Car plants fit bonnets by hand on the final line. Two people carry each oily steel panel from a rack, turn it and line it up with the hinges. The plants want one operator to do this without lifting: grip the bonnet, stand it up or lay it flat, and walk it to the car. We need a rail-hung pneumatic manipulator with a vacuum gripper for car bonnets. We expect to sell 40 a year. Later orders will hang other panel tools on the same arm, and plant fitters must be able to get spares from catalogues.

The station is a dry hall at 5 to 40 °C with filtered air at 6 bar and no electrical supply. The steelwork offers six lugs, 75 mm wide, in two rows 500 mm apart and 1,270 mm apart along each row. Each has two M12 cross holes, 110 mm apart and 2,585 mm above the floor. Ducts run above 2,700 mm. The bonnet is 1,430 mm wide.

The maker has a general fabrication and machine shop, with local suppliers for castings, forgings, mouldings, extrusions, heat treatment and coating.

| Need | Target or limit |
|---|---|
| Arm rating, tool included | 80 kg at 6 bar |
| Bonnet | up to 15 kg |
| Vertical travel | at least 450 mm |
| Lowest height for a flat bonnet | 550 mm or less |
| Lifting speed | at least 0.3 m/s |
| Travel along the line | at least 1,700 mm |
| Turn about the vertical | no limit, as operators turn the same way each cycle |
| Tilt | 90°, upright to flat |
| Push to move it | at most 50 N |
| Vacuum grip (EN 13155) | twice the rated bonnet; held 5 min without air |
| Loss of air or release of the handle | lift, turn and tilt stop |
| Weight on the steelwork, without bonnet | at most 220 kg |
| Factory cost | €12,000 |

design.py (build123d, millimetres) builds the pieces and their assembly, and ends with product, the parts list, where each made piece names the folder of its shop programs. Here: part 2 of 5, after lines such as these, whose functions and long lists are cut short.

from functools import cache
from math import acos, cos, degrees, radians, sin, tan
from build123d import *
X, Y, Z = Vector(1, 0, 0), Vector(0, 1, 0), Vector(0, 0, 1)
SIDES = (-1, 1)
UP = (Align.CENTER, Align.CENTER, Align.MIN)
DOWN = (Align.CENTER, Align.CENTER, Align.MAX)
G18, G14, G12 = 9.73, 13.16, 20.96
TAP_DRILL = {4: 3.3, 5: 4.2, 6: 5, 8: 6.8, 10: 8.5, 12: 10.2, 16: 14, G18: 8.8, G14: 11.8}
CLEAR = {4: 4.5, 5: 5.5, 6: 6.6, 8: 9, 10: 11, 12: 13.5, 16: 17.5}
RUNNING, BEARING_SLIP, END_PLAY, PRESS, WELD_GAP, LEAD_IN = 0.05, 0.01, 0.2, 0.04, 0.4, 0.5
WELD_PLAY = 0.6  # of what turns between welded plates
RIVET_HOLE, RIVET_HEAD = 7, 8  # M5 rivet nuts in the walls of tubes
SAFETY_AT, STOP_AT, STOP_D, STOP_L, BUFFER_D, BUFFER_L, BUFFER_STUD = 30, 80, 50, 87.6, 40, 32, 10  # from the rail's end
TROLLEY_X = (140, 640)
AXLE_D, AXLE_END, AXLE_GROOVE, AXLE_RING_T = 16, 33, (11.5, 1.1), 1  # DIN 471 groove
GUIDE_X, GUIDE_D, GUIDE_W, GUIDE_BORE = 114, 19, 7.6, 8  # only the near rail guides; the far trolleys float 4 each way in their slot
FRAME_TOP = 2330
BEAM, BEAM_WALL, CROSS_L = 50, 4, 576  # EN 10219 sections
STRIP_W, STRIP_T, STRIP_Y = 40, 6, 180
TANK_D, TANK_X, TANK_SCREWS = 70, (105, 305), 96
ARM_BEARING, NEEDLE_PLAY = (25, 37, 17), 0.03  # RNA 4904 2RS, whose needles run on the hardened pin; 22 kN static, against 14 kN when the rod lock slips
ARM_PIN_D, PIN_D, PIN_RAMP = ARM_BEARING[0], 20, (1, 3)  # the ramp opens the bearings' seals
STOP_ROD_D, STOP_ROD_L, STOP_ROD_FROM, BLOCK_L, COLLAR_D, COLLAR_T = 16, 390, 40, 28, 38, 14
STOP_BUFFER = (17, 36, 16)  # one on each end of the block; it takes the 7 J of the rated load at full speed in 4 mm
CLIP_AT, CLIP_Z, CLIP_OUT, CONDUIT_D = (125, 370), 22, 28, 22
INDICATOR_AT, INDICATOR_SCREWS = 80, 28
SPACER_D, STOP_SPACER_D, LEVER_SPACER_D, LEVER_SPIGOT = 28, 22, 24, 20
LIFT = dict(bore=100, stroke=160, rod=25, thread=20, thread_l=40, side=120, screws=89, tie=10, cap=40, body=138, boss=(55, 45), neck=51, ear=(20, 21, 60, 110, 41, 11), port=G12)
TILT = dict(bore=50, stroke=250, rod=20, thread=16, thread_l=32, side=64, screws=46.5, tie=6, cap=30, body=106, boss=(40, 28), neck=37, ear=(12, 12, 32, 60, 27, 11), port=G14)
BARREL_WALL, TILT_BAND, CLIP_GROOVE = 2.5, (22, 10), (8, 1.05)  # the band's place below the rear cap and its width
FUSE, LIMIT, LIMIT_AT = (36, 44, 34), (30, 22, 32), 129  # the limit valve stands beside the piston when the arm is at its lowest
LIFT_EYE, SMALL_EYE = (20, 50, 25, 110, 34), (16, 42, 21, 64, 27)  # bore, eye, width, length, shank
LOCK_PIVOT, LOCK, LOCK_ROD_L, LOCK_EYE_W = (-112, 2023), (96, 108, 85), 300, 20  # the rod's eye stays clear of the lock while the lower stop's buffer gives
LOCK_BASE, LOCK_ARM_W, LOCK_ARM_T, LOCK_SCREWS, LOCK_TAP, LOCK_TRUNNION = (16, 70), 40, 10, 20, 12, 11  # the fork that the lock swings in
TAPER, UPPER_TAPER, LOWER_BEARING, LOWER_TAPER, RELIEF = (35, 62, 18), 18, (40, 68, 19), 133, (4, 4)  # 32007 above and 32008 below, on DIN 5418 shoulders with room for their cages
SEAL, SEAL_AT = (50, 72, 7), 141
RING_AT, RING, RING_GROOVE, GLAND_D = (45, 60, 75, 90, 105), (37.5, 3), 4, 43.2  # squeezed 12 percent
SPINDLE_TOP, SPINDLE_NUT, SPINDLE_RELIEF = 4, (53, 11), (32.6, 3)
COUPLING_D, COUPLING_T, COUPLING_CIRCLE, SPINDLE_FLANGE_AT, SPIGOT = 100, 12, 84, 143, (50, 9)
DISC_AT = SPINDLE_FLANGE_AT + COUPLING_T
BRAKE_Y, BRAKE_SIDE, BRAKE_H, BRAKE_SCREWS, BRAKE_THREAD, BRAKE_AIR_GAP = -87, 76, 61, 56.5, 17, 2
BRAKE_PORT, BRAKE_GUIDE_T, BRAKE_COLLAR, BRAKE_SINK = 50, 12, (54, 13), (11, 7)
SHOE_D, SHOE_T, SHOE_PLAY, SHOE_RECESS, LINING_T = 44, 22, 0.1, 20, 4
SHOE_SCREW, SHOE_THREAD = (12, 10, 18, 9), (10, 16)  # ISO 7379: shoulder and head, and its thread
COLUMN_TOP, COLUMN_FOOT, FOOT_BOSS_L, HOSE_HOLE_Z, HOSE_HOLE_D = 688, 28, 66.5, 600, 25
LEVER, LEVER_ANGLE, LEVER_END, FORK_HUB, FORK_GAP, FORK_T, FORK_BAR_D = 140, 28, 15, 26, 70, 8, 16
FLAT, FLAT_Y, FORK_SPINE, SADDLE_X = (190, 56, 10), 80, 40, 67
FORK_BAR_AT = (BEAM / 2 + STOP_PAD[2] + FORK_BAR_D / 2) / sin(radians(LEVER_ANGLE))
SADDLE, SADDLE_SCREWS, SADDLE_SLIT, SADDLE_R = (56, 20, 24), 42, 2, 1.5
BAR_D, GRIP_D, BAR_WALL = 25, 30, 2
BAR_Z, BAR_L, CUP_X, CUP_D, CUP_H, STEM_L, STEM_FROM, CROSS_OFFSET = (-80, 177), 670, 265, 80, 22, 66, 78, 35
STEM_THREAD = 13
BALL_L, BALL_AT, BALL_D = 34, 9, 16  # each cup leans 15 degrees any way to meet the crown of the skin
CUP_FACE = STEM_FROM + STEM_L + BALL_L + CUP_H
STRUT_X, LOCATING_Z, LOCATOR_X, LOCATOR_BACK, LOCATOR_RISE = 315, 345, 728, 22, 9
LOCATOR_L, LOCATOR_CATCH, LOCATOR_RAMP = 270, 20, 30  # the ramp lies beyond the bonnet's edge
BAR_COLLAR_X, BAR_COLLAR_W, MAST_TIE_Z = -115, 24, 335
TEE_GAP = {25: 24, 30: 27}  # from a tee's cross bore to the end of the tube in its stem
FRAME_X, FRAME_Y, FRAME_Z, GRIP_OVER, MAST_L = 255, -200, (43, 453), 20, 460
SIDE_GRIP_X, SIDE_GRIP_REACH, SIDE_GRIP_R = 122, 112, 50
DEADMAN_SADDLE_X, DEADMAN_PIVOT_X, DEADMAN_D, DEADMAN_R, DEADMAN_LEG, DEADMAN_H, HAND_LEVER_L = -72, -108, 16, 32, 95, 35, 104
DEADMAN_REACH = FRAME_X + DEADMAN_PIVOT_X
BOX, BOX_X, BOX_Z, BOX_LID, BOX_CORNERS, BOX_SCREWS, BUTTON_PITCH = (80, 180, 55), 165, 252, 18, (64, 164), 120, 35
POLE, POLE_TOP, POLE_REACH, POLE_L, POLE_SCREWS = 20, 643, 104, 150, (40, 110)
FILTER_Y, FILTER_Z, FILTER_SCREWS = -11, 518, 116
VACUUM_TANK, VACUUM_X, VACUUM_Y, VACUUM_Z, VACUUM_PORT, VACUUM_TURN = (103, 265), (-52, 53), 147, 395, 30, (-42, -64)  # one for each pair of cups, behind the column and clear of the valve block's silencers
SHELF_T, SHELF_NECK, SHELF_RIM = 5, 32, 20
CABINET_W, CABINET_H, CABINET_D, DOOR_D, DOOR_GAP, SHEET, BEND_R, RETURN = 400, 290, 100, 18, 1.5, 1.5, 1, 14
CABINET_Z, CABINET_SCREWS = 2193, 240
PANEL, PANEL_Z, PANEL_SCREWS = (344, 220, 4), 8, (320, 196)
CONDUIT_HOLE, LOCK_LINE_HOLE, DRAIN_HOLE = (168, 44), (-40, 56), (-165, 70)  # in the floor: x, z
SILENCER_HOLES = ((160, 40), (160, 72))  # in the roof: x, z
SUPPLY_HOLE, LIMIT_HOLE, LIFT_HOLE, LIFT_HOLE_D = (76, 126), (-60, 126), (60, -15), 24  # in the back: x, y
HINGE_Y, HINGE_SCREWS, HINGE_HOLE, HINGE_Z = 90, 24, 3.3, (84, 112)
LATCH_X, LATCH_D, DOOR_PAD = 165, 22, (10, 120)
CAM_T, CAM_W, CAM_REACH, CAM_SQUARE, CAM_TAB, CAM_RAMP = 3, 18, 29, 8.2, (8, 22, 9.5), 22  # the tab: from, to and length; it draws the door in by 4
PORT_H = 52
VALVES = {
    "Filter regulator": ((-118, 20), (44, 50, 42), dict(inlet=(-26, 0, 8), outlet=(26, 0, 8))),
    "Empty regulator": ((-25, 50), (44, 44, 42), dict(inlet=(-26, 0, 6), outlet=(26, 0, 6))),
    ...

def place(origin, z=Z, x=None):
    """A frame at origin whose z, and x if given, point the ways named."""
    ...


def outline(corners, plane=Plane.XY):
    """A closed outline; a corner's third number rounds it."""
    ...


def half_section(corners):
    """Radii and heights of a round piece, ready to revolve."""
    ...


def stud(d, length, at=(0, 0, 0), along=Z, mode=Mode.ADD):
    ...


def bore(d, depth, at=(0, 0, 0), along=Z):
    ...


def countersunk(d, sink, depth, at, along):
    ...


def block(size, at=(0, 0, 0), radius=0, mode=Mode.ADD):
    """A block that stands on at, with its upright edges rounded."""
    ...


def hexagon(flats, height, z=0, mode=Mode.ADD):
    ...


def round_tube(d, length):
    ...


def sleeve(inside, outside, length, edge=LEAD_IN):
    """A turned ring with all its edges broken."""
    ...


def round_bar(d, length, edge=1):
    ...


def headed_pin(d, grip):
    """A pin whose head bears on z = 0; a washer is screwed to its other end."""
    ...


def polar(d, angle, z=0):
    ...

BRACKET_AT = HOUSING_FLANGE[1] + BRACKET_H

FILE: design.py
@cache
def make_valve_bracket():
    reach = POLE_REACH - BEAM / 2
    with BuildPart() as bracket:
        extrude(outline([(0, 0), (0, -POLE), (reach - POLE, -POLE, 5), (reach - POLE, -POLE - POLE_L, 2), (reach, -POLE - POLE_L, 2), (reach, 0, 6)]), POLE, dir=Z)
        for drop in POLE_SCREWS:
            bore(CLEAR[6], POLE, (reach - POLE / 2, -POLE - drop, 0))
        bore(CLEAR[8], POLE, ((COUPLING_CIRCLE - BEAM) / 2, -POLE, POLE / 2), Y)  # lets the key through to a column screw
    return bracket.part


@cache
def make_tank_shelf():
    """Stands out from the back of the column, about whose axis it is drawn"""
    (left, right), neck, near, far = VACUUM_X, SHELF_NECK / 2, VACUUM_Y - SHELF_RIM, VACUUM_Y + SHELF_RIM
    with BuildPart() as shelf:
        extrude(outline([
            (-neck, BEAM / 2), (neck, BEAM / 2), (neck, near, 10), (right + SHELF_RIM, near, 8), (right + SHELF_RIM, far, 8),
            (left - SHELF_RIM, far, 8), (left - SHELF_RIM, near, 8), (-neck, near, 10)]), SHELF_T, dir=Z)
        for x in VACUUM_X:
            bore(CLEAR[10], SHELF_T, (x, VACUUM_Y, 0))
    return shelf.part


# ---------------------------------------------------------------- cradle and gripper

LEVER_PIN = polar(2 * LEVER, 180 + LEVER_ANGLE)
FORK_BAR = polar(2 * FORK_BAR_AT, 180 + LEVER_ANGLE)
FORK_GRIP = FORK_GAP + 2 * FORK_T
LEVER_SPACER_L, LEVER_BORE = (FORK_GAP - SMALL_EYE[2] - WELD_PLAY) / 2, SMALL_EYE[0] + 0.1


@cache
def make_fork_plate():
    """x points to the bonnet and y up."""
    bottom, top = BAR_Z[0] - 20, BAR_Z[1] + 20
    with BuildPart() as plate:
        with BuildSketch():
            add(outline([(0, FORK_HUB), (0, -FORK_HUB), (FORK_SPINE + 15, bottom, 8), (FLAT_Y, bottom), (FLAT_Y, top), (FORK_SPINE + 15, top, 8), (FORK_SPINE, 60, 40)]))
            Circle(FORK_HUB)
            with Locations(Rot(0, 0, LEVER_ANGLE)):
                Polygon((0, -FORK_HUB + 4), (0, FORK_HUB - 4), (-LEVER, LEVER_END), (-LEVER, -LEVER_END), align=None)
            with Locations(LEVER_PIN):
                Circle(LEVER_END)
        extrude(amount=FORK_T)
        countersunk(PIN_D, PIN_D + 2 * LEAD_IN, FORK_T, (0, 0, 0), Z)
        bore(LEVER_SPIGOT, FORK_T, LEVER_PIN)
    return plate.part


@cache
def make_fork_bar():
    return round_bar(FORK_BAR_D, FORK_GAP, LEAD_IN)


@cache
def make_cradle_flat():
    with BuildPart() as flat:
        block(FLAT, radius=4)
        with GridLocations(2 * SADDLE_X, SADDLE_SCREWS, 2, 2):
            Hole(6 / 2)
    return flat.part


@cache
def make_tilt_pin():
    return headed_pin(PIN_D, FORK_GRIP)


@cache
def make_lever_pin():
    return headed_pin(SMALL_EYE[0], FORK_GRIP)


@cache
def make_lever_spacer():
    """Its spigot is pressed into the fork plate from inside"""
    inside, spigot, outside, end = LEVER_BORE / 2, (LEVER_SPIGOT + PRESS) / 2, LEVER_SPACER_D / 2, LEVER_SPACER_L + FORK_T
    with BuildPart() as spacer:
        revolve(half_section([
            (inside + LEAD_IN, 0), (outside - 1, 0), (outside, 1), (outside, LEVER_SPACER_L), (spigot, LEVER_SPACER_L),
            (spigot, end - LEAD_IN), (spigot - LEAD_IN, end), (inside + LEAD_IN, end), (inside, end - LEAD_IN), (inside, LEAD_IN)]))
    return spacer.part


CLEVIS_GROOVE_AT = TILT["ear"][3] / 2 + END_PLAY


@cache
def make_clevis_pin():
    r, at, (root, width) = (TILT["ear"][0] - RUNNING) / 2, CLEVIS_GROOVE_AT, CLIP_GROOVE
    half = [(r, at), (root / 2, at), (root / 2, at + width), (r, at + width), (r, at + 3.5), (r - LEAD_IN, at + 4), (0, at + 4)]
    with BuildPart() as pin:
        revolve(half_section([(x, -z) for x, z in half[::-1]] + half))
    return pin.part


def saddle(d):
    """A slit block round a tube on the Z axis; one of its two screws draws the slit shut."""
    w, half, thick = SADDLE
    with BuildPart() as clamp:
        with BuildSketch():
            RectangleRounded(w, 2 * half, SADDLE_R)
            Circle(d / 2, mode=Mode.SUBTRACT)
            Rectangle(w / 2, SADDLE_SLIT, align=(Align.MIN, Align.CENTER), mode=Mode.SUBTRACT)
        extrude(amount=thick / 2, both=True)
        for side in SIDES:
            bore(CLEAR[6], 2 * half, (side * SADDLE_SCREWS / 2, -half, 0), Y)
    return clamp.part


@cache
def make_bar_saddle():
    return saddle(BAR_D)


@cache
def make_grip_saddle():
    return saddle(GRIP_D)


STRUT_L = LOCATING_Z - BAR_Z[1] - 2 * TEE_GAP[BAR_D]
LOCATING_L = 2 * (LOCATOR_X - TEE_GAP[BAR_D])
GRIP_L = FRAME_Z[1] - FRAME_Z[0] + 2 * GRIP_OVER
RUNG_L = 2 * (FRAME_X - TEE_GAP[GRIP_D])
SIDE_GRIP_H = FRAME_Z[1] - FRAME_Z[0] - 2 * CROSS_OFFSET
DEADMAN_SPAN = FRAME_Z[1] - FRAME_Z[0] - 2 * SADDLE[1] - DEADMAN_H


@cache
def make_cup_bar():
    return round_tube(BAR_D, BAR_L)


@cache
def make_strut():
    return round_tube(BAR_D, STRUT_L)


@cache
def make_locating_bar():
    return round_tube(BAR_D, LOCATING_L)


@cache
def make_locator():
    """The ramp on its -x side faces the bonnet and draws the tool to the middle."""
    r, run = BAR_D / 2, LOCATOR_CATCH / tan(radians(LOCATOR_RAMP))
    with BuildPart() as locator:
        add(round_bar(BAR_D, LOCATOR_L, 3))
        extrude(outline([(-r, LOCATOR_L - run), (-r, LOCATOR_L), (LOCATOR_CATCH - r, LOCATOR_L)], Plane.XZ), r, both=True, mode=Mode.SUBTRACT)
    return locator.part


@cache
def make_cup_stem():
    """G1/4 at both ends."""
    with BuildPart() as stem:
        add(round_bar(BAR_D, STEM_L))
        bore(TAP_DRILL[G14], STEM_L)
        bore(G14, STEM_THREAD)
        bore(G14, STEM_THREAD, (0, 0, STEM_L), -Z)
    return stem.part


@cache
def make_grip():
    return round_tube(GRIP_D, GRIP_L)


@cache
def make_rung():
    return round_tube(GRIP_D, RUNG_L)


@cache
def make_mast():
    return round_tube(GRIP_D, MAST_L)


def bow(d, wall, span, leg, radius):
    """A bent handle: its legs start on x = 0, span apart, and its middle lies on x = leg."""
    with BuildPart() as handle:
        with BuildLine():
            FilletPolyline((0, -span / 2), (leg, -span / 2), (leg, span / 2), (0, span / 2), radius=radius)
        with BuildSketch(Plane((0, -span / 2, 0), z_dir=X)):
            Circle(d / 2)
            Circle(d / 2 - wall, mode=Mode.SUBTRACT)
        sweep()
    return handle.part


@cache
def make_side_grip():
    return bow(BAR_D, BAR_WALL, SIDE_GRIP_H, SIDE_GRIP_REACH, SIDE_GRIP_R)


@cache
def make_deadman_bar():
    return bow(DEADMAN_D, BAR_WALL, DEADMAN_SPAN, DEADMAN_LEG, DEADMAN_R)


# ---------------------------------------------------------------- cabinet

FOLD = BEND_R + SHEET


def wall_section(reach, depth, hem=0):
    """One folded wall of a tray, from the end of the flat back at reach - FOLD; hem turns its rim inward."""
    rim = [(reach, depth, FOLD), (reach - hem, depth), (reach - hem, depth - SHEET), (reach - SHEET, depth - SHEET, BEND_R)] if hem else [(reach, depth), (reach - SHEET, depth)]
    return [(reach - FOLD - 1, 0), (reach, 0, FOLD), *rim, (reach - SHEET, SHEET, BEND_R), (reach - FOLD - 1, SHEET)]


def tray(depth, hem=0):
    """A back and four folded walls."""
    block((CABINET_W - 2 * FOLD, CABINET_H - 2 * FOLD, SHEET))
    for out, reach, width in ((X, CABINET_W, CABINET_H), (-X, CABINET_W, CABINET_H), (Y, CABINET_H, CABINET_W), (-Y, CABINET_H, CABINET_W)):
        section = outline(wall_section(reach / 2, depth, hem if out == X else 0), Plane((0, 0, 0), x_dir=out, z_dir=out.cross(Z)))
        extrude(section, width / 2 - FOLD, both=True)


def grid(dx, dy):
    return [(i * dx / 2, j * dy / 2) for i in SIDES for j in SIDES]


HINGE_HOLES = [side * HINGE_Y + end * HINGE_SCREWS / 2 for side in SIDES for end in SIDES]
DOOR_FACE = CABINET_D + DOOR_GAP + DOOR_D
BACK_HOLES = [(*at, CLEAR[6]) for at in grid(2 * STRIP_Y, CABINET_SCREWS)] + [(*at, 7.1) for at in grid(*PANEL_SCREWS)] + [(*SUPPLY_HOLE, 16.5), (*LIMIT_HOLE, 16.5), (*LIFT_HOLE, LIFT_HOLE_D)]
FLOOR_HOLES = [(*CONDUIT_HOLE, 25.5), (*LOCK_LINE_HOLE, 16.5), (*DRAIN_HOLE, 16.5)]
ROOF_HOLES = [(*at, 16.5) for at in SILENCER_HOLES]


@cache
def make_cabinet():
    with BuildPart() as cabinet:
        tray(CABINET_D, RETURN)
        for x, y, d in BACK_HOLES:
            bore(d, SHEET, (x, y, 0))
        for side, holes in zip(SIDES, (FLOOR_HOLES, ROOF_HOLES)):
            for x, z, d in holes:
                bore(d, SHEET, (x, side * CABINET_H / 2, z), -side * Y)
        for y in HINGE_HOLES:
            bore(HINGE_HOLE, SHEET, (-CABINET_W / 2, y, HINGE_Z[0]), X)
    return cabinet.part


@cache
def make_door():
    """Lies on its face; it is turned over about x to shut the cabinet."""
    with BuildPart() as door:
        tray(DOOR_D)
        bore(LATCH_D + 0.5, SHEET, (LATCH_X, 0, 0))
        for y in HINGE_HOLES:
            bore(HINGE_HOLE, SHEET, (-CABINET_W / 2, y, DOOR_FACE - HINGE_Z[1]), X)
    return door.part


def valve_screws(name):
    """Where a valve's two screws stand, beside the left and right sides of its foot."""
    w, h, _ = VALVES[name][1]
    return [(side * (w / 2 + 7), 0) for side in SIDES] if w > h else [(side * (w / 2 + 7), -side * (h / 2 - 6)) for side in SIDES]


VALVE_SCREWS = [(x + dx, y + dy) for name, ((x, y), *_) in VALVES.items() for dx, dy in valve_screws(name)]


@cache
def make_valve_panel():
    with BuildPart() as panel:
        block(PANEL, radius=5)
        with GridLocations(*PANEL_SCREWS, 2, 2):
            Hole(CLEAR[5] / 2)
        with Locations(*VALVE_SCREWS):
            Hole(4 / 2)
        bore(LIFT_HOLE_D, PANEL[2], (*LIFT_HOLE, 0))
    return panel.part


def cam_plate():
    half = CAM_W / 2
    with BuildSketch() as plate:
        add(outline([(-half, -half, 6), (CAM_REACH, -half, 4), (CAM_REACH, 2, 3), (CAM_TAB[1], half), (-half, half, 6)]))
        Rectangle(CAM_SQUARE, CAM_SQUARE, mode=Mode.SUBTRACT)
    return plate.sketch


@cache
def make_latch_cam():
    """The tab on its leading edge is bent away from the cabinet's flange, and rides in under it."""
    start, end, length = CAM_TAB
    with BuildPart() as cam:
        extrude(cam_plate(), CAM_T, dir=Z)
        with BuildSketch(Plane.XZ.offset(-CAM_W / 2)) as root:
            with Locations((start, 0)):
                Rectangle(end - start, CAM_T, align=(Align.MIN, Align.MIN))
        revolve(root.sketch, Axis((0, CAM_W / 2, -CAM_T), -X), CAM_RAMP)
        extrude(cam.faces().filter_by(GeomType.PLANE).sort_by(Axis.Y)[-1], length)
    return cam.part


# ---------------------------------------------------------------- standard parts

HEX = {6: (10, 4, 5.2), 8: (13, 5.3, 6.8), 10: (16, 6.4, 8.4), 12: (18, 7.5, 10.8), 16: (24, 10, 14.8), 20: (30, 12.5, 18)}  # flats, head, nut
SOCKET = {4: (7, 3), 5: (8.5, 4), 6: (10, 5), 8: (13, 6), 10: (16, 8)}  # head, key


def shank(d, length):
    revolve(half_section([(0, 0), (0, -length), (d / 2 - 0.6, -length), (d / 2, 0.6 - length), (d / 2, 0)]))


def hex_body(flats, height):
    corner, edge = flats * 0.58, flats * 0.06
    hexagon(flats, height)
    revolve(half_section([(0, 0), (flats / 2, 0), (corner, edge), (corner, height - edge), (flats / 2, height), (0, height)]), mode=Mode.INTERSECT)


@cache
def hex_bolt(d, length):
    with BuildPart() as bolt:
        hex_body(*HEX[d][:2])
        shank(d, length)
    return bolt.part


@cache
def cap_screw(d, length):
    head, key = SOCKET[d]
    with BuildPart() as screw:
        revolve(half_section([(0, 0), (head / 2, 0), (head / 2, 0.9 * d), (0.45 * head, d), (0, d)]))
        hexagon(key, 0.55 * d, 0.45 * d, Mode.SUBTRACT)
        shank(d, length)
    return screw.part


@cache
def countersunk_screw(d, length):
    with BuildPart() as screw:
        revolve(half_section([(0, 0), (0, -0.62 * d), (d / 2, -0.62 * d), (1.12 * d, 0)]))
        shank(d, length)
        hexagon(0.6 * d, 2.2, -2.2, Mode.SUBTRACT)
    return screw.part


@cache
def set_screw(d, length):
    with BuildPart() as screw:
        shank(d, length)
        hexagon(d / 2, 0.39 * d, -0.39 * d, Mode.SUBTRACT)
    return screw.part


@cache
def tapping_screw(d, length):
    with BuildPart() as screw:
        revolve(half_section([(0, -length), (0.1 * d, -length), (d / 2, 0.8 * d - length), (d / 2, 0), (0.95 * d, 0), (0.95 * d, 0.48 * d), (0.62 * d, 0.83 * d), (0, 0.83 * d)]))
        for size in ((d, 0.2 * d, d), (0.2 * d, d, d)):
            block(size, (0, 0, 0.4 * d), mode=Mode.SUBTRACT)
    return screw.part


@cache
def nut(d, height, flats=None, collar=0):
    flats = flats or HEX[d][0]
    with BuildPart() as body:
        hex_body(flats, height)
        if collar:
            with Locations((0, 0, height)):
                Cone(0.47 * flats, 0.4 * flats, collar, align=UP)
        bore(d, height + collar)
    return body.part


RIVET_BULGE, RIVET_THREAD = 1.5, 6


@cache
def rivet_nut(wall):
    """M5, as set in a wall, with its small head flush."""
    r, root, neck = RIVET_HOLE / 2, 5 / 2, wall + RIVET_BULGE
    with BuildPart() as body:
        revolve(half_section([
            (root + 0.2, 0), (RIVET_HEAD / 2, 0), (r, r - RIVET_HEAD / 2), (r, -wall), (r + 1, -wall), (r + 1, -neck), (r, -neck),
            (r, -neck - RIVET_THREAD), (root, -neck - RIVET_THREAD), (root, -neck), (root + 0.2, -neck)]))
    return body.part


@cache
def make_stop_rod():
    with BuildPart() as rod:
        shank(STOP_ROD_D, STOP_ROD_L)
    return rod.part


@cache
def make_clip():
    with BuildPart() as clip:
        add(sleeve(CLIP_GROOVE[0], 16, 1, 0))
        extrude(outline([(0, -3.4), (3, -3.4), (9, -4.2), (9, 4.2), (3, 3.4), (0, 3.4)]), 1, dir=Z, mode=Mode.SUBTRACT)
    return clip.part


@cache
def bearing_ring(bearing, outer):
    inside, outside, width = bearing
    race = inside + 0.32 * (outside - inside)
    return sleeve(race + 0.1, outside, width) if outer else sleeve(inside, race, width)


@cache
def circlip(groove, thick):
    """DIN 472, as it lies in its groove."""
    r = groove / 2
    with BuildPart() as clip:
        with BuildSketch():
            Circle(r)
            with Locations((0.04 * r, 0)):
                Circle(0.86 * r, mode=Mode.SUBTRACT)
            with PolarLocations(0.82 * r, 2, -20, 80):
                Circle(0.13 * r)
                Circle(0.05 * r, mode=Mode.SUBTRACT)
            Rectangle(r, 0.36 * r, align=(Align.MIN, Align.CENTER), mode=Mode.SUBTRACT)
        extrude(amount=thick)
    return clip.part


@cache
def make_wheel_clip():
    """DIN 471, as it lies in its groove; pliers spread it over the end of the axle."""
    r = AXLE_GROOVE[0] / 2
    with BuildPart() as clip:
        with BuildSketch():
            with Locations((-0.06 * r, 0)):
                Circle(1.24 * r)
            with PolarLocations(1.3 * r, 2, -17, 68):
                Circle(0.29 * r)
                Circle(0.14 * r, mode=Mode.SUBTRACT)
            Circle(r, mode=Mode.SUBTRACT)
            Rectangle(2 * r, 0.26 * r, align=(Align.MIN, Align.CENTER), mode=Mode.SUBTRACT)
        extrude(amount=AXLE_RING_T)
    return clip.part


@cache
def make_arm_bearing():
    """Outer ring, needles and seals as one."""
    inside, outside, width = ARM_BEARING
    return sleeve(inside + NEEDLE_PLAY, outside, width)


@cache
def make_stop_buffer():
    return sleeve(*STOP_BUFFER, 1)


@cache
def make_shoe_screw():
    shoulder, long, head, high = SHOE_SCREW
    with BuildPart() as screw:
        stud(head, high, (0, 0, long))
        stud(shoulder - RUNNING, long)
        shank(*SHOE_THREAD)
        hexagon(6, 5, long + high - 5, Mode.SUBTRACT)
    return screw.part


@cache
def make_latch_screw():
    """Its washer is captive."""
    with BuildPart() as screw:
        stud(15, 1.2)
        with Locations((0, 0, 1.2)):
            add(cap_screw(5, 10))
    return screw.part


@cache
def flanged_bush(d, outside, length, flange, thick):
    """Wrapped, PTFE-lined; the flange stands on z = 0."""
    with BuildPart() as bush:
        revolve(half_section([(d / 2, thick), (d / 2, -length), (outside / 2 - 0.4, -length), (outside / 2, 0.8 - length), (outside / 2, 0), (flange / 2, 0), (flange / 2, thick)]))
    return bush.part


@cache
def make_guide_screw():
    with BuildPart() as screw:
        stud(13, 5.5, (0, 0, GUIDE_BORE))
        stud(GUIDE_BORE - RUNNING, GUIDE_BORE)
        shank(6, 11)
        hexagon(4, 3, GUIDE_BORE + 2.5, Mode.SUBTRACT)
    return screw.part


@cache
def make_buffer():
    with BuildPart() as buffer:
        revolve(half_section([(0, 0), (BUFFER_D / 2, 0), (BUFFER_D / 2, BUFFER_L, 4), (0, BUFFER_L)]))
        shank(8, BUFFER_STUD)
    return buffer.part


@cache
def taper_cone(bearing):
    """With its rollers; the back face is z = 0."""
    inside, rim, width = bearing[0] / 2, bearing[1] / 2, bearing[2]
    with BuildPart() as cone:
        revolve(half_section([(inside, 0, 1), (rim - 7, 0), (rim - 7, 2), (rim - 3, 3), (rim - 6.5, width - 1), (inside, width - 1)]))
    return cone.part


@cache
def taper_cup(bearing):
    rim, width = bearing[1] / 2, bearing[2]
    with BuildPart() as cup:
        revolve(half_section([(rim - 3.2, 4), (rim, 4), (rim, width, 1), (rim - 6.7, width)]))
    return cup.part


@cache
def make_lip_seal():
    lip, rim, width = SEAL[0] / 2, SEAL[1] / 2, SEAL[2]
    with BuildPart() as seal:
        revolve(half_section([(lip + 1, 0), (rim, 0), (rim, width), (rim - 2, width), (rim - 2, 2), (lip + 2.5, 2), (lip + 2.5, width - 1), (lip + 1, width - 1), (lip - 0.3, width - 2.5), (lip + 1, 2)]))
    return seal.part


@cache
def make_o_ring():
    with BuildPart() as ring:
        Torus((RING[0] + RING[1]) / 2, RING[1] / 2)
    return ring.part


@cache
def make_spindle_nut():
    outside, height = SPINDLE_NUT
    with BuildPart() as body:
        revolve(half_section([(TAPER[0] / 2, 0), (22, 0), (outside / 2, 2), (outside / 2, height - 3), (23, height), (TAPER[0] / 2, height)]))
        with PolarLocations(outside / 2, 4):
            Box(5, 6, height, align=UP, mode=Mode.SUBTRACT)
    return body.part


# ---------------------------------------------------------------- bought pneumatic units

def cylinder_levels(size):
    """Depths below the clevis pin of the rear cap, the end of the front cap and the shoulder of the retracted rod."""
    rear = size["ear"][4]
    front = rear + size["body"] + size["stroke"]
    return rear, front, front + size["neck"]


def cylinder_ports(size):
    rear, front, _ = cylinder_levels(size)
    return -rear - size["cap"] / 2, size["cap"] / 2 - front


def cylinder_body(size, port_side):
    """Hangs from its clevis pin, which lies on the Y axis."""
    rear, front, _ = cylinder_levels(size)
    pin, ear, gap, width, _, foot = size["ear"]
    side, cap, tie, (boss, nose) = size["side"], size["cap"], size["tie"], size["boss"]
    barrel = front - rear - 2 * cap
    with BuildPart() as body:
        with BuildSketch(Plane.XY.offset(cap - front)):
            Circle(size["bore"] / 2 + BARREL_WALL)
            with GridLocations(size["screws"], size["screws"], 2, 2):
                Circle(tie / 2)
        extrude(amount=barrel)
        with BuildSketch(Plane.XY.offset(-front)):
            with GridLocations(size["screws"], size["screws"], 2, 2):
                RegularPolygon(HEX[tie][0] / 2, 6, major_radius=False)
        extrude(amount=-HEX[tie][2])
        for z in (-front, -rear - cap):
            block((side, side, cap), (0, 0, z), side / 10)
        block((side - 8, side - 8, foot), (0, 0, -rear), side / 10)
        stud(boss, nose, (0, 0, -front), -Z)
        for y in (width / 2, -gap / 2):
            extrude(outline([(-ear - 3, foot - rear), (ear + 3, foot - rear), (ear, ear, ear - 2), (-ear, ear, ear - 2)], Plane.XZ.offset(-y)), (width - gap) / 2, dir=-Y)
        bore(pin, width, (0, -width / 2, 0), Y)
        bore(size["bore"], barrel, (0, 0, cap - front))
        bore(size["rod"] + 0.1, cap + nose, (0, 0, -front - nose))
        for x, y in grid(size["screws"], size["screws"]):
            stud(tie, HEX[tie][2] + 2, (x, y, -front), -Z)
            bore(side / 8, 3, (x, y, foot - rear), -Z)
        for z, way in zip(cylinder_ports(size), (-Z, Z)):
            bore(size["port"], 0.7 * size["port"], port_side * side / 2 + Z * z, -port_side)
            bore(side / 12, side / 4, port_side * side / 2 + Z * z, -port_side)
            bore(side / 12, cap / 2, port_side * side * 0.28 + Z * z, way)
    return body.part


def piston_rod(size):
    """Drawn retracted, in the frame of its cylinder; the piston carries two seals and a guide band."""
    rear, front, shoulder = cylinder_levels(size)
    top = -rear - size["cap"]
    thick, r = size["body"] - 2 * size["cap"], size["bore"] / 2
    with BuildPart() as rod:
        stud(size["rod"], shoulder + top, (0, 0, -shoulder))
        stud(size["thread"], size["thread_l"], (0, 0, -shoulder), -Z)
        stud(2 * r - 3, thick, (0, 0, top), -Z)
        for at, width in ((3, 6), (thick / 2 - 6, 12), (thick - 9, 6)):
            stud(2 * r - 0.1, width, (0, 0, top - at), -Z)
    return rod.part


@cache
def make_lift_cylinder():
    return cylinder_body(LIFT, -Y)


@cache
def make_lift_piston():
    return piston_rod(LIFT)


@cache
def make_tilt_cylinder():
    (drop, width), inside = TILT_BAND, TILT["bore"] + 2 * BARREL_WALL
    with BuildPart() as cylinder:
        add(cylinder_body(TILT, Y))
        with Locations((0, 0, -cylinder_levels(TILT)[0] - TILT["cap"] - drop - width)):
            add(sleeve(inside - 1, inside + 3, width, 0))
    return cylinder.part


@cache
def make_tilt_piston():
    return piston_rod(TILT)


@cache
def rod_end(size):
    """The eye lies on the Y axis, and the shank points up."""
    d, eye, width, length, neck = size
    with BuildPart() as end:
        stud(eye, 0.72 * width, -Y * 0.36 * width, Y)
        stud(d + 6, width, -Y * width / 2, Y)
        revolve(half_section([(0, d / 2), (0.35 * width, d / 2), (0.35 * width, eye / 2 - 4), (neck / 2 - 2, eye / 2 + 8), (neck / 2 - 2, length - 12), (neck / 2, length - 10), (neck / 2, length), (0, length)]))
        bore(d, width, -Y * width / 2, Y)
        bore(d, 1.75 * d, (0, 0, length), -Z)
    return end.part


LOCK_TAKE_OFF = Vector(LOCK[0] / 2 - 14, -LOCK[2] / 2 - 3, 36)


@cache
def make_rod_lock():
    """Springs shut its jaws and air opens them; it swings on two trunnions."""
    w, h, deep = LOCK
    with BuildPart() as lock:
        block((w - 36, deep, h), (0, 0, -h / 2), 3)
        block((w, deep - 10, h - 16), (0, 0, 8 - h / 2), 5)
        for side in SIDES:
            stud(PIN_D - RUNNING, LOCK_TRUNNION, side * Y * deep / 2, side * Y)
        stud(14, 12, (-w / 2, 0, 18), -X)
        bore(8, 10, (-w / 2 - 12, 0, 18), X)
        stud(10, 6, (-w / 2, 22, -18), -X)  # the hand release
        stud(10, 8, LOCK_TAKE_OFF, Y)
        bore(4, 7, LOCK_TAKE_OFF, Y)
        bore(PIN_D + 0.1, h, (0, 0, -h / 2))
    return lock.part


@cache
def make_lock_rod():
    with BuildPart() as rod:
        stud(36, LOCK_EYE_W, -Y * LOCK_EYE_W / 2, Y)
        stud(PIN_D - RUNNING, LOCK_ROD_L - 12, (0, 0, 12))
        bore(PIN_D, LOCK_EYE_W, -Y * LOCK_EYE_W / 2, Y)
    return rod.part


BRAKE_NECK = DISC_AT - BRACKET_AT - BRAKE_H - SHOE_T - LINING_T - BRAKE_AIR_GAP


@cache
def make_brake_cylinder():
    """ISO 21287 pattern, 63 bore, with a spring pot on top; its mounting face is z = 0, and its two pistons are drawn as one"""
    with BuildPart() as body:
        block((BRAKE_SIDE, BRAKE_SIDE, BRAKE_H), (0, 0, -BRAKE_H), 4)
        revolve(half_section([(0, 0), (19, 0), (19, 35, 3), (0, 35)]))
        stud(13, 14, (-BRAKE_SIDE / 2, 0, -BRAKE_PORT), -X)
        bore(6, 10, (-BRAKE_SIDE / 2 - 14, 0, -BRAKE_PORT), X)
        bore(63, 32, (0, 0, -50))
        bore(32, 48, (0, 0, -18))
        bore(16.1, 30, (0, 0, -BRAKE_H))
        for x, y in grid(BRAKE_SCREWS, BRAKE_SCREWS):
            bore(CLEAR[6], BRAKE_H, (x, y, -BRAKE_H))
    return body.part


@cache
def make_brake_piston():
    with BuildPart() as piston:
        stud(62.9, 22, (0, 0, -18), -Z)
        stud(16, BRAKE_H + BRAKE_NECK - 18, (0, 0, -18), -Z)
        stud(31, 44, (0, 0, -18))
        bore(SHOE_THREAD[0], SHOE_THREAD[1] + 3, (0, 0, -BRAKE_H - BRAKE_NECK))
    return piston.part


TANK_Z = FRAME_TOP + 3 + TANK_D / 2
TANK_PORTS = ((0, 12, 12), (0, -11, 8))  # y, z, tube

@cache
def make_reservoir():
    """Lies along X over its foot, with a shut-off knob and a check valve in its inlet, and a drain cock below."""
    start, end = (x - TROLLEY_X[0] for x in TANK_X)
    with BuildPart() as tank:
        for r, inset, mode in ((TANK_D / 2, 0, Mode.ADD), (TANK_D / 2 - 2.5, 2.5, Mode.SUBTRACT)):
            revolve(outline([(start + inset, 0), (end - inset, 0), (end - inset, r, 14 - inset), (start + inset, r, 14 - inset)]), Axis.X, mode=mode)
        block((36, TANK_SCREWS + 18, 3), (0, 0, FRAME_TOP - TANK_Z), 4)
        block((30, 16, 2), (0, 0, -TANK_D / 2))
        stud(10, 14, (end - 30, 0, 1 - TANK_D / 2), -Z)
        knob = Vector(start - 14, *TANK_PORTS[0][:2])
        stud(8, 18, knob)
        stud(14, 14, knob + Z * 18)
        for y, z, d in TANK_PORTS:
            stud(d + 7, 26, (start + 1, y, z), -X)
            bore(d, 30, (start - 25, y, z), X)
        for side in SIDES:
            bore(CLEAR[5], 3, (0, side * TANK_SCREWS / 2, FRAME_TOP - TANK_Z))
    return tank.part


def pipe_stub(thread, flats, height):
    """The male thread and hexagon of a fitting; it seats on z = 0."""
    stud(thread, 0.6 * thread, along=-Z)
    hexagon(flats, height)


SPINDLE_FITTING_L = 36


@cache
def round_fitting(length):
    """Its hexagon is inside, so that four stand close together."""
    with BuildPart() as fitting:
        stud(G18, 0.6 * G18, along=-Z)
        stud(12, length)
        bore(6, 11, (0, 0, length), -Z)
        hexagon(4, length, -0.6 * G18, Mode.SUBTRACT)
    return fitting.part


FUSE_PORT = Vector(-FUSE[0] / 2, 0, FUSE[2] / 2)


@cache
def make_lift_fuse():
    """A hollow screw holds it on the cylinder's port; the hose enters its side, and its bleed screw stands on top."""
    with BuildPart() as fuse:
        block(FUSE, radius=3)
        stud(G12, 0.6 * G12, along=-Z)
        hexagon(24, 5, FUSE[2])
        stud(10, 8, (0, FUSE[1] / 2, FUSE[2] / 2), Y)
        bore(G12, 0.7 * G12, FUSE_PORT, X)
        bore(12, FUSE[0] / 2, FUSE_PORT, X)
        bore(13, 0.6 * G12 + FUSE[2] / 2 + 7, (0, 0, -0.6 * G12))
    return fuse.part


LIMIT_PORTS = [Vector(LIMIT[0] - 6, 0, side * 8) for side in SIDES]


@cache
def make_limit_valve():
    """The magnet in the piston shuts it; its jaw lies round a tie rod on the Z axis"""
    (deep, wide, high), rod = LIMIT, LIFT["tie"]
    with BuildPart() as valve:
        block(LIMIT, (deep / 2 - 6, 0, -high / 2), 2)
        bore(rod, high, (0, 0, -high / 2))
        block((rod, rod, high), (-rod / 2, 0, -high / 2), mode=Mode.SUBTRACT)
        bore(4, wide / 2, along=Y)
        for at in LIMIT_PORTS:
            bore(4, 8, at, -X)
    return valve.part


@cache
def elbow_fitting(thread, tube, flats):
    """The tube leaves along +x, flats above the seat."""
    with BuildPart() as elbow:
        pipe_stub(thread, flats, 6)
        stud(tube + 5, flats + tube / 2 + 4)
        stud(tube + 6, tube + 14, (0, 0, flats), X)
        bore(tube, 12, (tube + 14, 0, flats), -X)
        bore(tube - 2, tube + 4, (0, 0, flats), X)
        bore(tube - 2.5, 0.6 * thread + flats + tube / 2, (0, 0, -0.6 * thread))
    return elbow.part


@cache
def make_tilt_check():
    """Its pilot tube enters from above."""
    with BuildPart() as valve:
        add(elbow_fitting(G14, 8, 17))
        stud(9, 10, (0, 0, 25))
        bore(4, 8, (0, 0, 35), -Z)
    return valve.part


@cache
def make_breather():
    with BuildPart() as breather:
        pipe_stub(G12, 24, 4)
        with Locations((0, 0, 4)):
            Cone(10, 8, 3, align=UP)
        bore(12, 0.6 * G12 + 3, (0, 0, -0.6 * G12))
    return breather.part


@cache
def wall_fitting(thread, flats, body, length, passage):
    """Passes through a wall of the cabinet and takes a lock nut inside."""
    with BuildPart() as fitting:
        stud(thread, 11, along=-Z)
        hexagon(flats, 5)
        revolve(half_section([(0, 5), (body / 2, 5), (body / 2, length, 2), (0, length)]))
        bore(passage, length + 11, (0, 0, -11))
    return fitting.part


@cache
def make_conduit_gland():
    with BuildPart() as gland:
        add(wall_fitting(25, 30, 29, 28, 18))
        bore(CONDUIT_D, 20, (0, 0, 28), -Z)
    return gland.part


@cache
def make_hose_coupling():
    with BuildPart() as coupling:
        revolve(half_section([(6, 0), (8, 0), (8, 22), (12, 24), (12, 56), (9, 58), (9, 68), (8, 68), (8, 86), (6, 86)]))
    return coupling.part


@cache
def make_conduit_clip():
    """A P-clip; its screw is on the Z axis, and the conduit runs along X."""
    centre = (-7, CLIP_Z, CLIP_OUT)
    with BuildPart() as clip:
        block((14, CLIP_Z + 8, 3), (0, (CLIP_Z - 8) / 2, 0))
        block((14, 4, CLIP_OUT - CONDUIT_D / 2), (0, CLIP_Z - 2, 0))
        stud(CONDUIT_D + 6, 14, centre, X)
        bore(CONDUIT_D + 0.4, 14, centre, X)
        bore(CLEAR[5], 3)
    return clip.part


@cache
def make_lock_indicator():
    """Its eye turns green while air holds the rod lock open."""
    with BuildPart() as indicator:
        block((INDICATOR_SCREWS + 14, 30, 14), radius=2)
        stud(10, 16)
        stud(9, 8, (0, 15, 7), Y)
        bore(4, 7, (0, 23, 7), -Y)
        for side in SIDES:
            bore(CLEAR[5], 14, (side * INDICATOR_SCREWS / 2, 0, 0))
            bore(9.5, 4, (side * INDICATOR_SCREWS / 2, 0, 14), -Z)
    return indicator.part


def valve_body(name):
    """A valve on its foot, with push-in ports that face the door."""
    (w, h, tall), ports = VALVES[name][1:]
    block((w + 26, h, 4), radius=3)
    block((w, h, tall), radius=3)
    for x, y, tube in ports.values():
        stud(tube + 7, PORT_H - 14, (x, y, 14))
        bore(tube, 10, (x, y, PORT_H), -Z)
    for x, y in valve_screws(name):
        bore(CLEAR[4], 4, (x, y, 0))


def regulator_head(h, tall):
    stud(32, 14, (0, h / 2, tall / 2), Y)
    stud(26, 34, (0, h / 2, tall / 2), Y)
    stud(32, 12, (0, 0, tall))


@cache
def make_regulator():
    with BuildPart() as regulator:
        valve_body("Empty regulator")
        regulator_head(*VALVES["Empty regulator"][1][1:])
    return regulator.part


@cache
def make_filter_regulator():
    _, h, tall = VALVES["Filter regulator"][1]
    with BuildPart() as unit:
        valve_body("Filter regulator")
        regulator_head(h, tall)
        stud(36, 60, (0, -h / 2, tall / 2), -Y)
        stud(14, 70, (0, -h / 2, tall / 2), -Y)
        bore(8, 9, (0, -h / 2 - 70, tall / 2), Y)
    return unit.part


@cache
def make_blocking_valve():
    """Its outlet passes through panel and back to the hose of the lift cylinder."""
    with BuildPart() as valve:
        valve_body("Blocking valve")
        stud(22, 30, along=-Z)
        bore(16, 14, (0, 0, -30))
    return valve.part


@cache
def plain_valve(name):
    with BuildPart() as valve:
        valve_body(name)
    return valve.part


@cache
def hinge_leaf(on_door):
    """In the cabinet's frame, about the pin; the leaves lie on the outside of the far wall."""
    z = HINGE_Z[on_door] - CABINET_D - DOOR_GAP / 2
    with BuildPart() as leaf:
        block((2, 40, abs(z) + 4), (5, 0, 2 if on_door else z - 6))
        if on_door:
            stud(10, 19.6, (0, -9.8, 0), Y)
            block((4, 19.6, 3), (4, 0, 2))
            bore(5.1, 40, (0, -20, 0), Y)
        else:
            for side in SIDES:
                stud(10, 10, (0, side * 10, 0), side * Y)
                block((4, 10, 3), (4, side * 15, -5))
            stud(5, 40, (0, -20, 0), Y)
        for side in SIDES:
            bore(4.5, 2, (4, side * HINGE_SCREWS / 2, z), X)
    return leaf.part


LATCH_DEPTH = DOOR_FACE - CABINET_D + SHEET


@cache
def make_door_pad():
    """As the door squeezes it against the cabinet's return flange."""
    with BuildPart() as pad:
        block((*DOOR_PAD, DOOR_GAP + DOOR_D - SHEET))
    return pad.part


@cache
def make_latch_body():
    with BuildPart() as body:
        revolve(half_section([(6.05, 4), (6.05, 1 - LATCH_DEPTH), (LATCH_D / 2, 1 - LATCH_DEPTH), (LATCH_D / 2, 0), (14, 0), (14, 2), (12, 4)]))
    return body.part


@cache
def make_latch_key():
    with BuildPart() as key:
        stud(18, 4, (0, 0, 4.2))
        block((5, 30, 14), (0, 0, 8), 2)
        stud(12, LATCH_DEPTH + 4.2, (0, 0, -LATCH_DEPTH))
        block((8, 8, 2.8), (0, 0, -LATCH_DEPTH - 2.8))
        bore(5, 12, (0, 0, -LATCH_DEPTH - 2.8))
    return key.part


# ---------------------------------------------------------------- bought parts of the gripper

CLAMP_L, CLAMP_WALL, CLAMP_LUG, CLAMP_SLIT = 36, 5, 18, 1.5
CLAMP_SLEEVES = (Plane((0, 0, 0), x_dir=-Z, z_dir=X), Plane((0, 0, CROSS_OFFSET), x_dir=Z, z_dir=Y))


def clamp_screws(*sizes):
    """The seat of each sleeve's screw, which crosses its slit."""
    return [plane.location * place((d / 2 + CLAMP_LUG / 2, -CLAMP_LUG / 2, 0), -Y) for d, plane in zip(sizes, CLAMP_SLEEVES)]


def tee_screw(d):
    return place((TEE_GAP[d] - 6, -d / 2 - 1, 0), -Y)


def pinch_hole(seat, near, far):
    """Clear up to the slit, and tapped beyond it."""
    with Locations(seat):
        Cylinder(CLEAR[6] / 2, near, align=DOWN, mode=Mode.SUBTRACT)
        Cylinder(6 / 2, far, align=DOWN, mode=Mode.SUBTRACT)


@cache
def cross_clamp(first, second):
    """The first tube lies on the X axis; the second runs along Y, CROSS_OFFSET above it."""
    with BuildPart() as clamp:
        block((20, 20, CROSS_OFFSET))
        for d, plane in zip((first, second), CLAMP_SLEEVES):
            with Locations(plane):
                Cylinder(d / 2 + CLAMP_WALL, CLAMP_L)
                with Locations((d / 2 + CLAMP_LUG / 2 - 1, 0, 0)):
                    Box(CLAMP_LUG, CLAMP_LUG, CLAMP_LUG)
        for d, plane, seat in zip((first, second), CLAMP_SLEEVES, clamp_screws(first, second)):
            with Locations(plane):
                Cylinder(d / 2, 2 * CLAMP_L, mode=Mode.SUBTRACT)
                Box(d + CLAMP_LUG, CLAMP_SLIT, CLAMP_L, align=(Align.MIN, Align.CENTER, Align.CENTER), mode=Mode.SUBTRACT)
            pinch_hole(seat, CLAMP_LUG / 2, CLAMP_LUG)
    return clamp.part


@cache
def tee_clamp(d):
    """One tube passes along Z and one ends in the stem on +x; a screw between them draws both shut."""
    gap, outside = TEE_GAP[d], d + 9
    with BuildPart() as clamp:
        stud(outside, outside - 1, (0, 0, 0.5 - outside / 2))
        stud(outside - 2, gap + 34, along=X)
        stud(13, outside + 5, (gap - 6, -outside / 2 - 2.5, 0), Y)
        bore(10.4, 8, tee_screw(d).position, -Y)
        pinch_hole(tee_screw(d), d / 2 + 1, outside + 5)
        bore(d, outside, (0, 0, -outside / 2))
        bore(d, 34, (gap, 0, 0), X)
        block((gap + 34, CLAMP_SLIT, outside), (gap / 2 + 17, 0, -outside / 2), mode=Mode.SUBTRACT)
    return clamp.part


@cache
def tube_plug(d):
    core, rib = d / 2 - BAR_WALL - 0.4, d / 2 - BAR_WALL + 0.3
    with BuildPart() as plug:
        revolve(half_section([(0, -12), (d / 2 - BAR_WALL - 1, -12), (rib, -9), (core, -8), (rib, -5), (core, -4), (rib, -1), (core, 0), (d / 2, 0), (d / 2, 4, 2), (0, 4)]))
    return plug.part


@cache
def make_cup():
    """Its lip lies CUP_H above the seat of its G1/4 stud."""
    lip = CUP_D / 2
    with BuildPart() as cup:
        revolve(half_section([(3, -0.6 * G14), (G14 / 2, -0.6 * G14), (G14 / 2, 0), (13, 0), (14, 6), (24, 8), (33, 13), (lip, CUP_H - 1), (lip, CUP_H), (lip - 3, CUP_H), (30, 16), (3, 15)]))
    return cup.part


@cache
def make_cup_socket():
    with BuildPart() as socket:
        pipe_stub(G14, 22, BALL_AT + 5)
        with Locations((0, 0, BALL_AT)):
            Sphere(BALL_D / 2, mode=Mode.SUBTRACT)
        bore(7, BALL_AT + 0.6 * G14, (0, 0, -0.6 * G14))
    return socket.part


@cache
def make_cup_ball():
    """Drawn in its socket's frame; the vacuum passes through it."""
    with BuildPart() as ball:
        with Locations((0, 0, BALL_AT)):
            Sphere((BALL_D - RUNNING) / 2)
        stud(8, BALL_L - BALL_AT, (0, 0, BALL_AT))
        hexagon(19, 14, BALL_L - 14)
        bore(G14, 10, (0, 0, BALL_L), -Z)
        bore(5, BALL_L)
    return ball.part


@cache
def make_vacuum_tank():
    """Stands on an M10 stud, with a push-in port on its +x side"""
    d, high = VACUUM_TANK
    with BuildPart() as tank:
        revolve(half_section([(0, 0), (d / 2, 0, 10), (d / 2, high, 10), (0, high)]))
        stud(13, 14, (d / 2 - 2, 0, VACUUM_PORT), X)
        revolve(half_section([(0, 3), (d / 2 - 1.5, 3, 8), (d / 2 - 1.5, high - 3, 8), (0, high - 3)]), mode=Mode.SUBTRACT)
        bore(6, 20, (d / 2 + 12, 0, VACUUM_PORT), -X)
        shank(10, 20)
    return tank.part


BAR_COLLAR_SCREW = place((BAR_D / 2 + CLAMP_LUG / 2, -CLAMP_LUG / 2, 0), -Y)


@cache
def make_bar_collar():
    with BuildPart() as collar:
        Cylinder(BAR_D / 2 + 8, BAR_COLLAR_W)
        with Locations((BAR_D / 2 + CLAMP_LUG / 2 - 1, 0, 0)):
            Box(CLAMP_LUG, CLAMP_LUG, CLAMP_LUG)
        Cylinder(BAR_D / 2, BAR_COLLAR_W, mode=Mode.SUBTRACT)
        Box(BAR_D + CLAMP_LUG, CLAMP_SLIT, BAR_COLLAR_W, align=(Align.MIN, Align.CENTER, Align.CENTER), mode=Mode.SUBTRACT)
        bore(11, 12, BAR_COLLAR_SCREW.position, -Y)
        pinch_hole(BAR_COLLAR_SCREW, CLAMP_LUG / 2, CLAMP_LUG + 12)
    return collar.part


TIED_TUBE = Vector(-GRIP_D / 2 - 3.5, 0)


@cache
def make_mast_tie():
    """Round the mast and one tube of the dead-man line."""
    with BuildPart() as tie:
        for more, mode in ((1.2, Mode.ADD), (0, Mode.SUBTRACT)):
            with BuildSketch() as loop:
                Circle(GRIP_D / 2 + more)
                with Locations(TIED_TUBE):
                    Circle(3.5 + more)
                lean = degrees(acos((GRIP_D / 2 - 3.5) / TIED_TUBE.length))
                Polygon(*[at + polar(d + 2 * more, 180 + side * lean) for side, at, d in ((-1, Vector(), GRIP_D), (-1, TIED_TUBE, 7), (1, TIED_TUBE, 7), (1, Vector(), GRIP_D))], align=None)
            extrude(loop.sketch, 4.8, mode=mode)
        block((6, 4, 4.8), (0, GRIP_D / 2 + 2.5, 0), 1)
    return tie.part


BRANCH_REACH, BRANCH_RISE, BRANCH_DROP = 42, 16, 20


@cache
def make_cup_branch():
    """Vacuum enters at one elbow, and the other passes it on to the lower cup of the other side."""
    with BuildPart() as branch:
        pipe_stub(G14, 17, 6)
        stud(18, BRANCH_RISE + 11)
        stud(13, 2 * BRANCH_REACH, (-BRANCH_REACH, 0, BRANCH_RISE), X)
        for side in SIDES:
            stud(15, BRANCH_DROP + 8, (side * BRANCH_REACH, 8, BRANCH_RISE), -Y)
            bore(8, 12, (side * BRANCH_REACH, -BRANCH_DROP, BRANCH_RISE), Y)
            bore(6, BRANCH_DROP + 4, (side * BRANCH_REACH, 4, BRANCH_RISE), -Y)
        bore(5, 2 * BRANCH_REACH, (-BRANCH_REACH, 0, BRANCH_RISE), X)
        bore(6, 0.6 * G14 + BRANCH_RISE + 4, (0, 0, -0.6 * G14))
    return branch.part


DEADMAN_SEAT, LEVER_SCREW_X = DEADMAN_SADDLE_X - DEADMAN_PIVOT_X, -80
HAND_PORTS = {side: Vector(54, side * 10, -6) for side in SIDES}


@cache
def make_hand_valve():
    """The lever's pin is the Z axis."""
    with BuildPart() as valve:
        block((66, 56, DEADMAN_H), (21, 0, -DEADMAN_H / 2), 3)
        block((30, 34, 24.4), (-1, 0, -12.2), mode=Mode.SUBTRACT)
        stud(8, DEADMAN_H, (0, 0, -DEADMAN_H / 2))
        for side in SIDES:
            bore(6, 10, HAND_PORTS[side], -X)
            bore(6, 13, (DEADMAN_SEAT, side * SADDLE_SCREWS / 2, DEADMAN_H / 2), -Z)
    return valve.part


@cache
def make_hand_lever():
    tip = -HAND_LEVER_L
    with BuildPart() as lever:
        extrude(outline([(10, -12), (10, 12), (tip, 12, 7), (tip, -12, 7)], Plane.XZ), 10, both=True)
        stud(12, DEADMAN_D + 12, (LEVER_SCREW_X, -DEADMAN_D / 2 - 6, 0), Y)
        bore(6, DEADMAN_D + 12, (LEVER_SCREW_X, -DEADMAN_D / 2 - 6, 0), Y)
        bore(8.1, 24, (0, 0, -12))
        bore(DEADMAN_D, HAND_LEVER_L + DEADMAN_LEG - DEADMAN_REACH, (tip, 0, 0), X)
    return lever.part


BOX_BASE = BOX[2] - BOX_LID
BUTTON_Y = [(1.5 - k) * BUTTON_PITCH for k in range(4)]
BOX_PORTS, BOX_PORT_Z, BUTTON_D = (-17, 2), 20, 22
SELECTOR_OUTLETS = (3, -3)  # to stand and to lay the bonnet, opposite the feed from the dead-man


@cache
def make_box_base():
    w, h, _ = BOX
    with BuildPart() as base:
        block((w, h, BOX_BASE), radius=7)
        block((w - 6, h - 6, BOX_BASE), (0, 0, 3), 4, Mode.SUBTRACT)
        for x, y in grid(*BOX_CORNERS):
            stud(11, BOX_BASE, (x, y, 0))
            bore(2.7, 14, (x, y, BOX_BASE), -Z)
        for x in BOX_PORTS:
            stud(17, 10, (x, h / 2, BOX_PORT_Z), Y)
            bore(12, 14, (x, h / 2 + 10, BOX_PORT_Z), -Y)
        for side in SIDES:
            bore(CLEAR[5], 3, (0, side * BOX_SCREWS / 2, 0))
    return base.part


@cache
def make_box_lid():
    """IEC 60947 holes of 22.5."""
    w, h, _ = BOX
    with BuildPart() as lid:
        block((w, h, BOX_LID), radius=7)
        fillet(lid.edges().group_by(Axis.Z)[-1], 2)
        block((w - 6, h - 6, BOX_LID - 3), radius=4, mode=Mode.SUBTRACT)
        for x, y in grid(*BOX_CORNERS):
            stud(11, BOX_LID - 2, (x, y, 0))
            bore(3.8, BOX_LID, (x, y, 0))
            bore(7.5, BOX_LID, (x, y, 6))
        for y in BUTTON_Y:
            bore(BUTTON_D + 0.5, BOX_LID, (0, y, 0))
    return lid.part


def operator_body(outlets=(0,)):
    """Bezel on z = 0, and behind it the valve, with one tube socket on its -x side and its outlets on the other."""
    stud(BUTTON_D, 30, along=-Z)
    stud(29, 5)
    block((18, 12, 11), (0, 0, -41), 2)
    for side, sockets in zip(SIDES, ((0,), outlets)):
        for y in sockets:
            bore(4, 7, (side * 9, y, BOX_PORT_Z - BOX[2]), -side * X)


@cache
def make_button():
    with BuildPart() as button:
        operator_body()
        revolve(half_section([(0, 5), (11.5, 5), (11.5, 10, 2), (0, 10)]))
    return button.part


@cache
def make_selector():
    with BuildPart() as selector:
        operator_body(SELECTOR_OUTLETS)
        block((46, 29, 5), radius=2)
        stud(18, 12, (-9, 0, 5))
    return selector.part


@cache
def make_indicator():
    with BuildPart() as indicator:
        operator_body()
        revolve(half_section([(0, 5), (10, 5), (10, 13, 7), (0, 13)]))
    return indicator.part


VALVE_BLOCK = (76, 140, 60)
VALVE_BLOCK_X = 34 + VALVE_BLOCK[0] / 2
VALVE_BLOCK_Z = POLE_TOP - POLE - 2 - VALVE_BLOCK[1] / 2
BLOCK_HOLES = [(POLE_REACH - POLE / 2 - VALVE_BLOCK_X, POLE_TOP - POLE - drop - VALVE_BLOCK_Z) for drop in POLE_SCREWS]
BLOCK_PORTS = dict(  # place, way, tube
    permit=((-38, 60, -48), -X, 6), load=((-38, 40, -48), -X, 6), brake=((-38, 20, -48), -X, 6), pilot=((-38, 10, -32), -X, 4),
    stand=((-38, 0, -48), -X, 8), upper=((-38, -20, -48), -X, 6), lower=((-38, -40, -48), -X, 6), left=((-38, -60, -48), -X, 8),
    supply=((38, 40, -40), X, 12), lay=((-22, -70, -18), -Y, 8), right=((4, -70, -46), -Y, 8), buttons=((4, -70, -18), -Y, 12), lamps=((26, -70, -18), -Y, 12),
    left_tank=((-22, -70, -46), -Y, 6), right_tank=((26, -70, -46), -Y, 6))


@cache
def make_valve_block():
    """Ejectors and valves for grip and tilt, with two silencers at the back; the face that is screwed to its bracket is z = 0."""
    with BuildPart() as valves:
        block(VALVE_BLOCK, (0, 0, -VALVE_BLOCK[2]), 3)
        for at, out, tube in BLOCK_PORTS.values():
            stud(tube + 6, 10, at, out)
            bore(tube, 8, Vector(at) + out * 10, -out)
        for side in SIDES:
            stud(14, 22, (side * 14, 30, -VALVE_BLOCK[2]), -Z)
        for x, y in BLOCK_HOLES:
            bore(6, 14, (x, y, 0), -Z)
    return valves.part


FILTER_RISE = 21


@cache
def make_line_filter():
    with BuildPart() as line_filter:
        block((12, FILTER_SCREWS + 12, 3), radius=3)
        block((10, 40, 8))
        stud(28, 56, (0, -28, FILTER_RISE), Y)
        stud(17, 84, (0, -42, FILTER_RISE), Y)
        for side, d in zip(SIDES, (12, 6)):
            bore(d, 12, (0, side * 42, FILTER_RISE), -side * Y)
            bore(CLEAR[5], 3, (0, side * FILTER_SCREWS / 2, 0))
    return line_filter.part


@cache
def make_grommet():
    r = HOSE_HOLE_D / 2
    with BuildPart() as grommet:
        revolve(half_section([(r - 2, 2), (r - 2, -BEAM_WALL - 2), (r, -BEAM_WALL - 2), (r + 1, -BEAM_WALL), (r, -BEAM_WALL), (r, 0), (r + 3, 0), (r + 3, 2)]))
    return grommet.part


BONNET_EDGE = ((0, 397), (250, 410), (420, 447), (580, 489), (712, 535)), ((712, 535), (714, 350), (703, 195), (668, 85), (603, -10), (530, -103), (420, -175), (295, -232), (140, -270), (0, -279))
BONNET_FLAT, BONNET_SWEEP, BONNET_NOSE, BONNET_BACK = 310, 900, (-165, 350), (255, 1500)


@cache
def make_bonnet():
    """The workpiece, in the frame of the tool: a skin that is flat under the cups and falls away round them, with its two hinges"""
    with BuildPart() as bonnet:
        with BuildSketch(Plane.XY.offset(BONNET_NOSE[0])):
            with BuildLine():
                middle = Line((-BONNET_FLAT, CUP_FACE + 1), (BONNET_FLAT, CUP_FACE + 1))
                JernArc(middle @ 1, X, BONNET_SWEEP, 30)
                JernArc(middle @ 0, -X, BONNET_SWEEP, -30)
            trace(line_width=2)
        extrude(amount=BONNET_BACK[0] - BONNET_NOSE[0])
        ends = bonnet.faces().filter_by(Axis.Z).group_by(Axis.Z)
        for faces, (z, radius), way, arc in ((ends[0], BONNET_NOSE, X, 30), (ends[-1], BONNET_BACK, -X, 14)):
            revolve(faces, Axis((0, CUP_FACE + radius, z), way), arc)
        with BuildSketch(Plane.XZ):
            with BuildLine():
                rear, front = BONNET_EDGE
                Spline(*[(-x, z) for x, z in rear[:0:-1]], *rear)
                Spline(*front, *[(-x, z) for x, z in front[-2::-1]])
            make_face()
        extrude(amount=-2 * CUP_FACE, mode=Mode.INTERSECT)
        for hinge in ([(-622, 490), (-600, 490), (-590, 560), (-610, 615), (-635, 645), (-675, 645), (-675, 555), (-640, 555), (-635, 600), (-612, 560)], [(530, 462), (590, 478), (575, 500), (530, 540), (490, 538), (520, 505)]):
            extrude(outline(hinge, Plane.XZ.offset(-CUP_FACE - 58)), 24, dir=Y)
    return bonnet.part
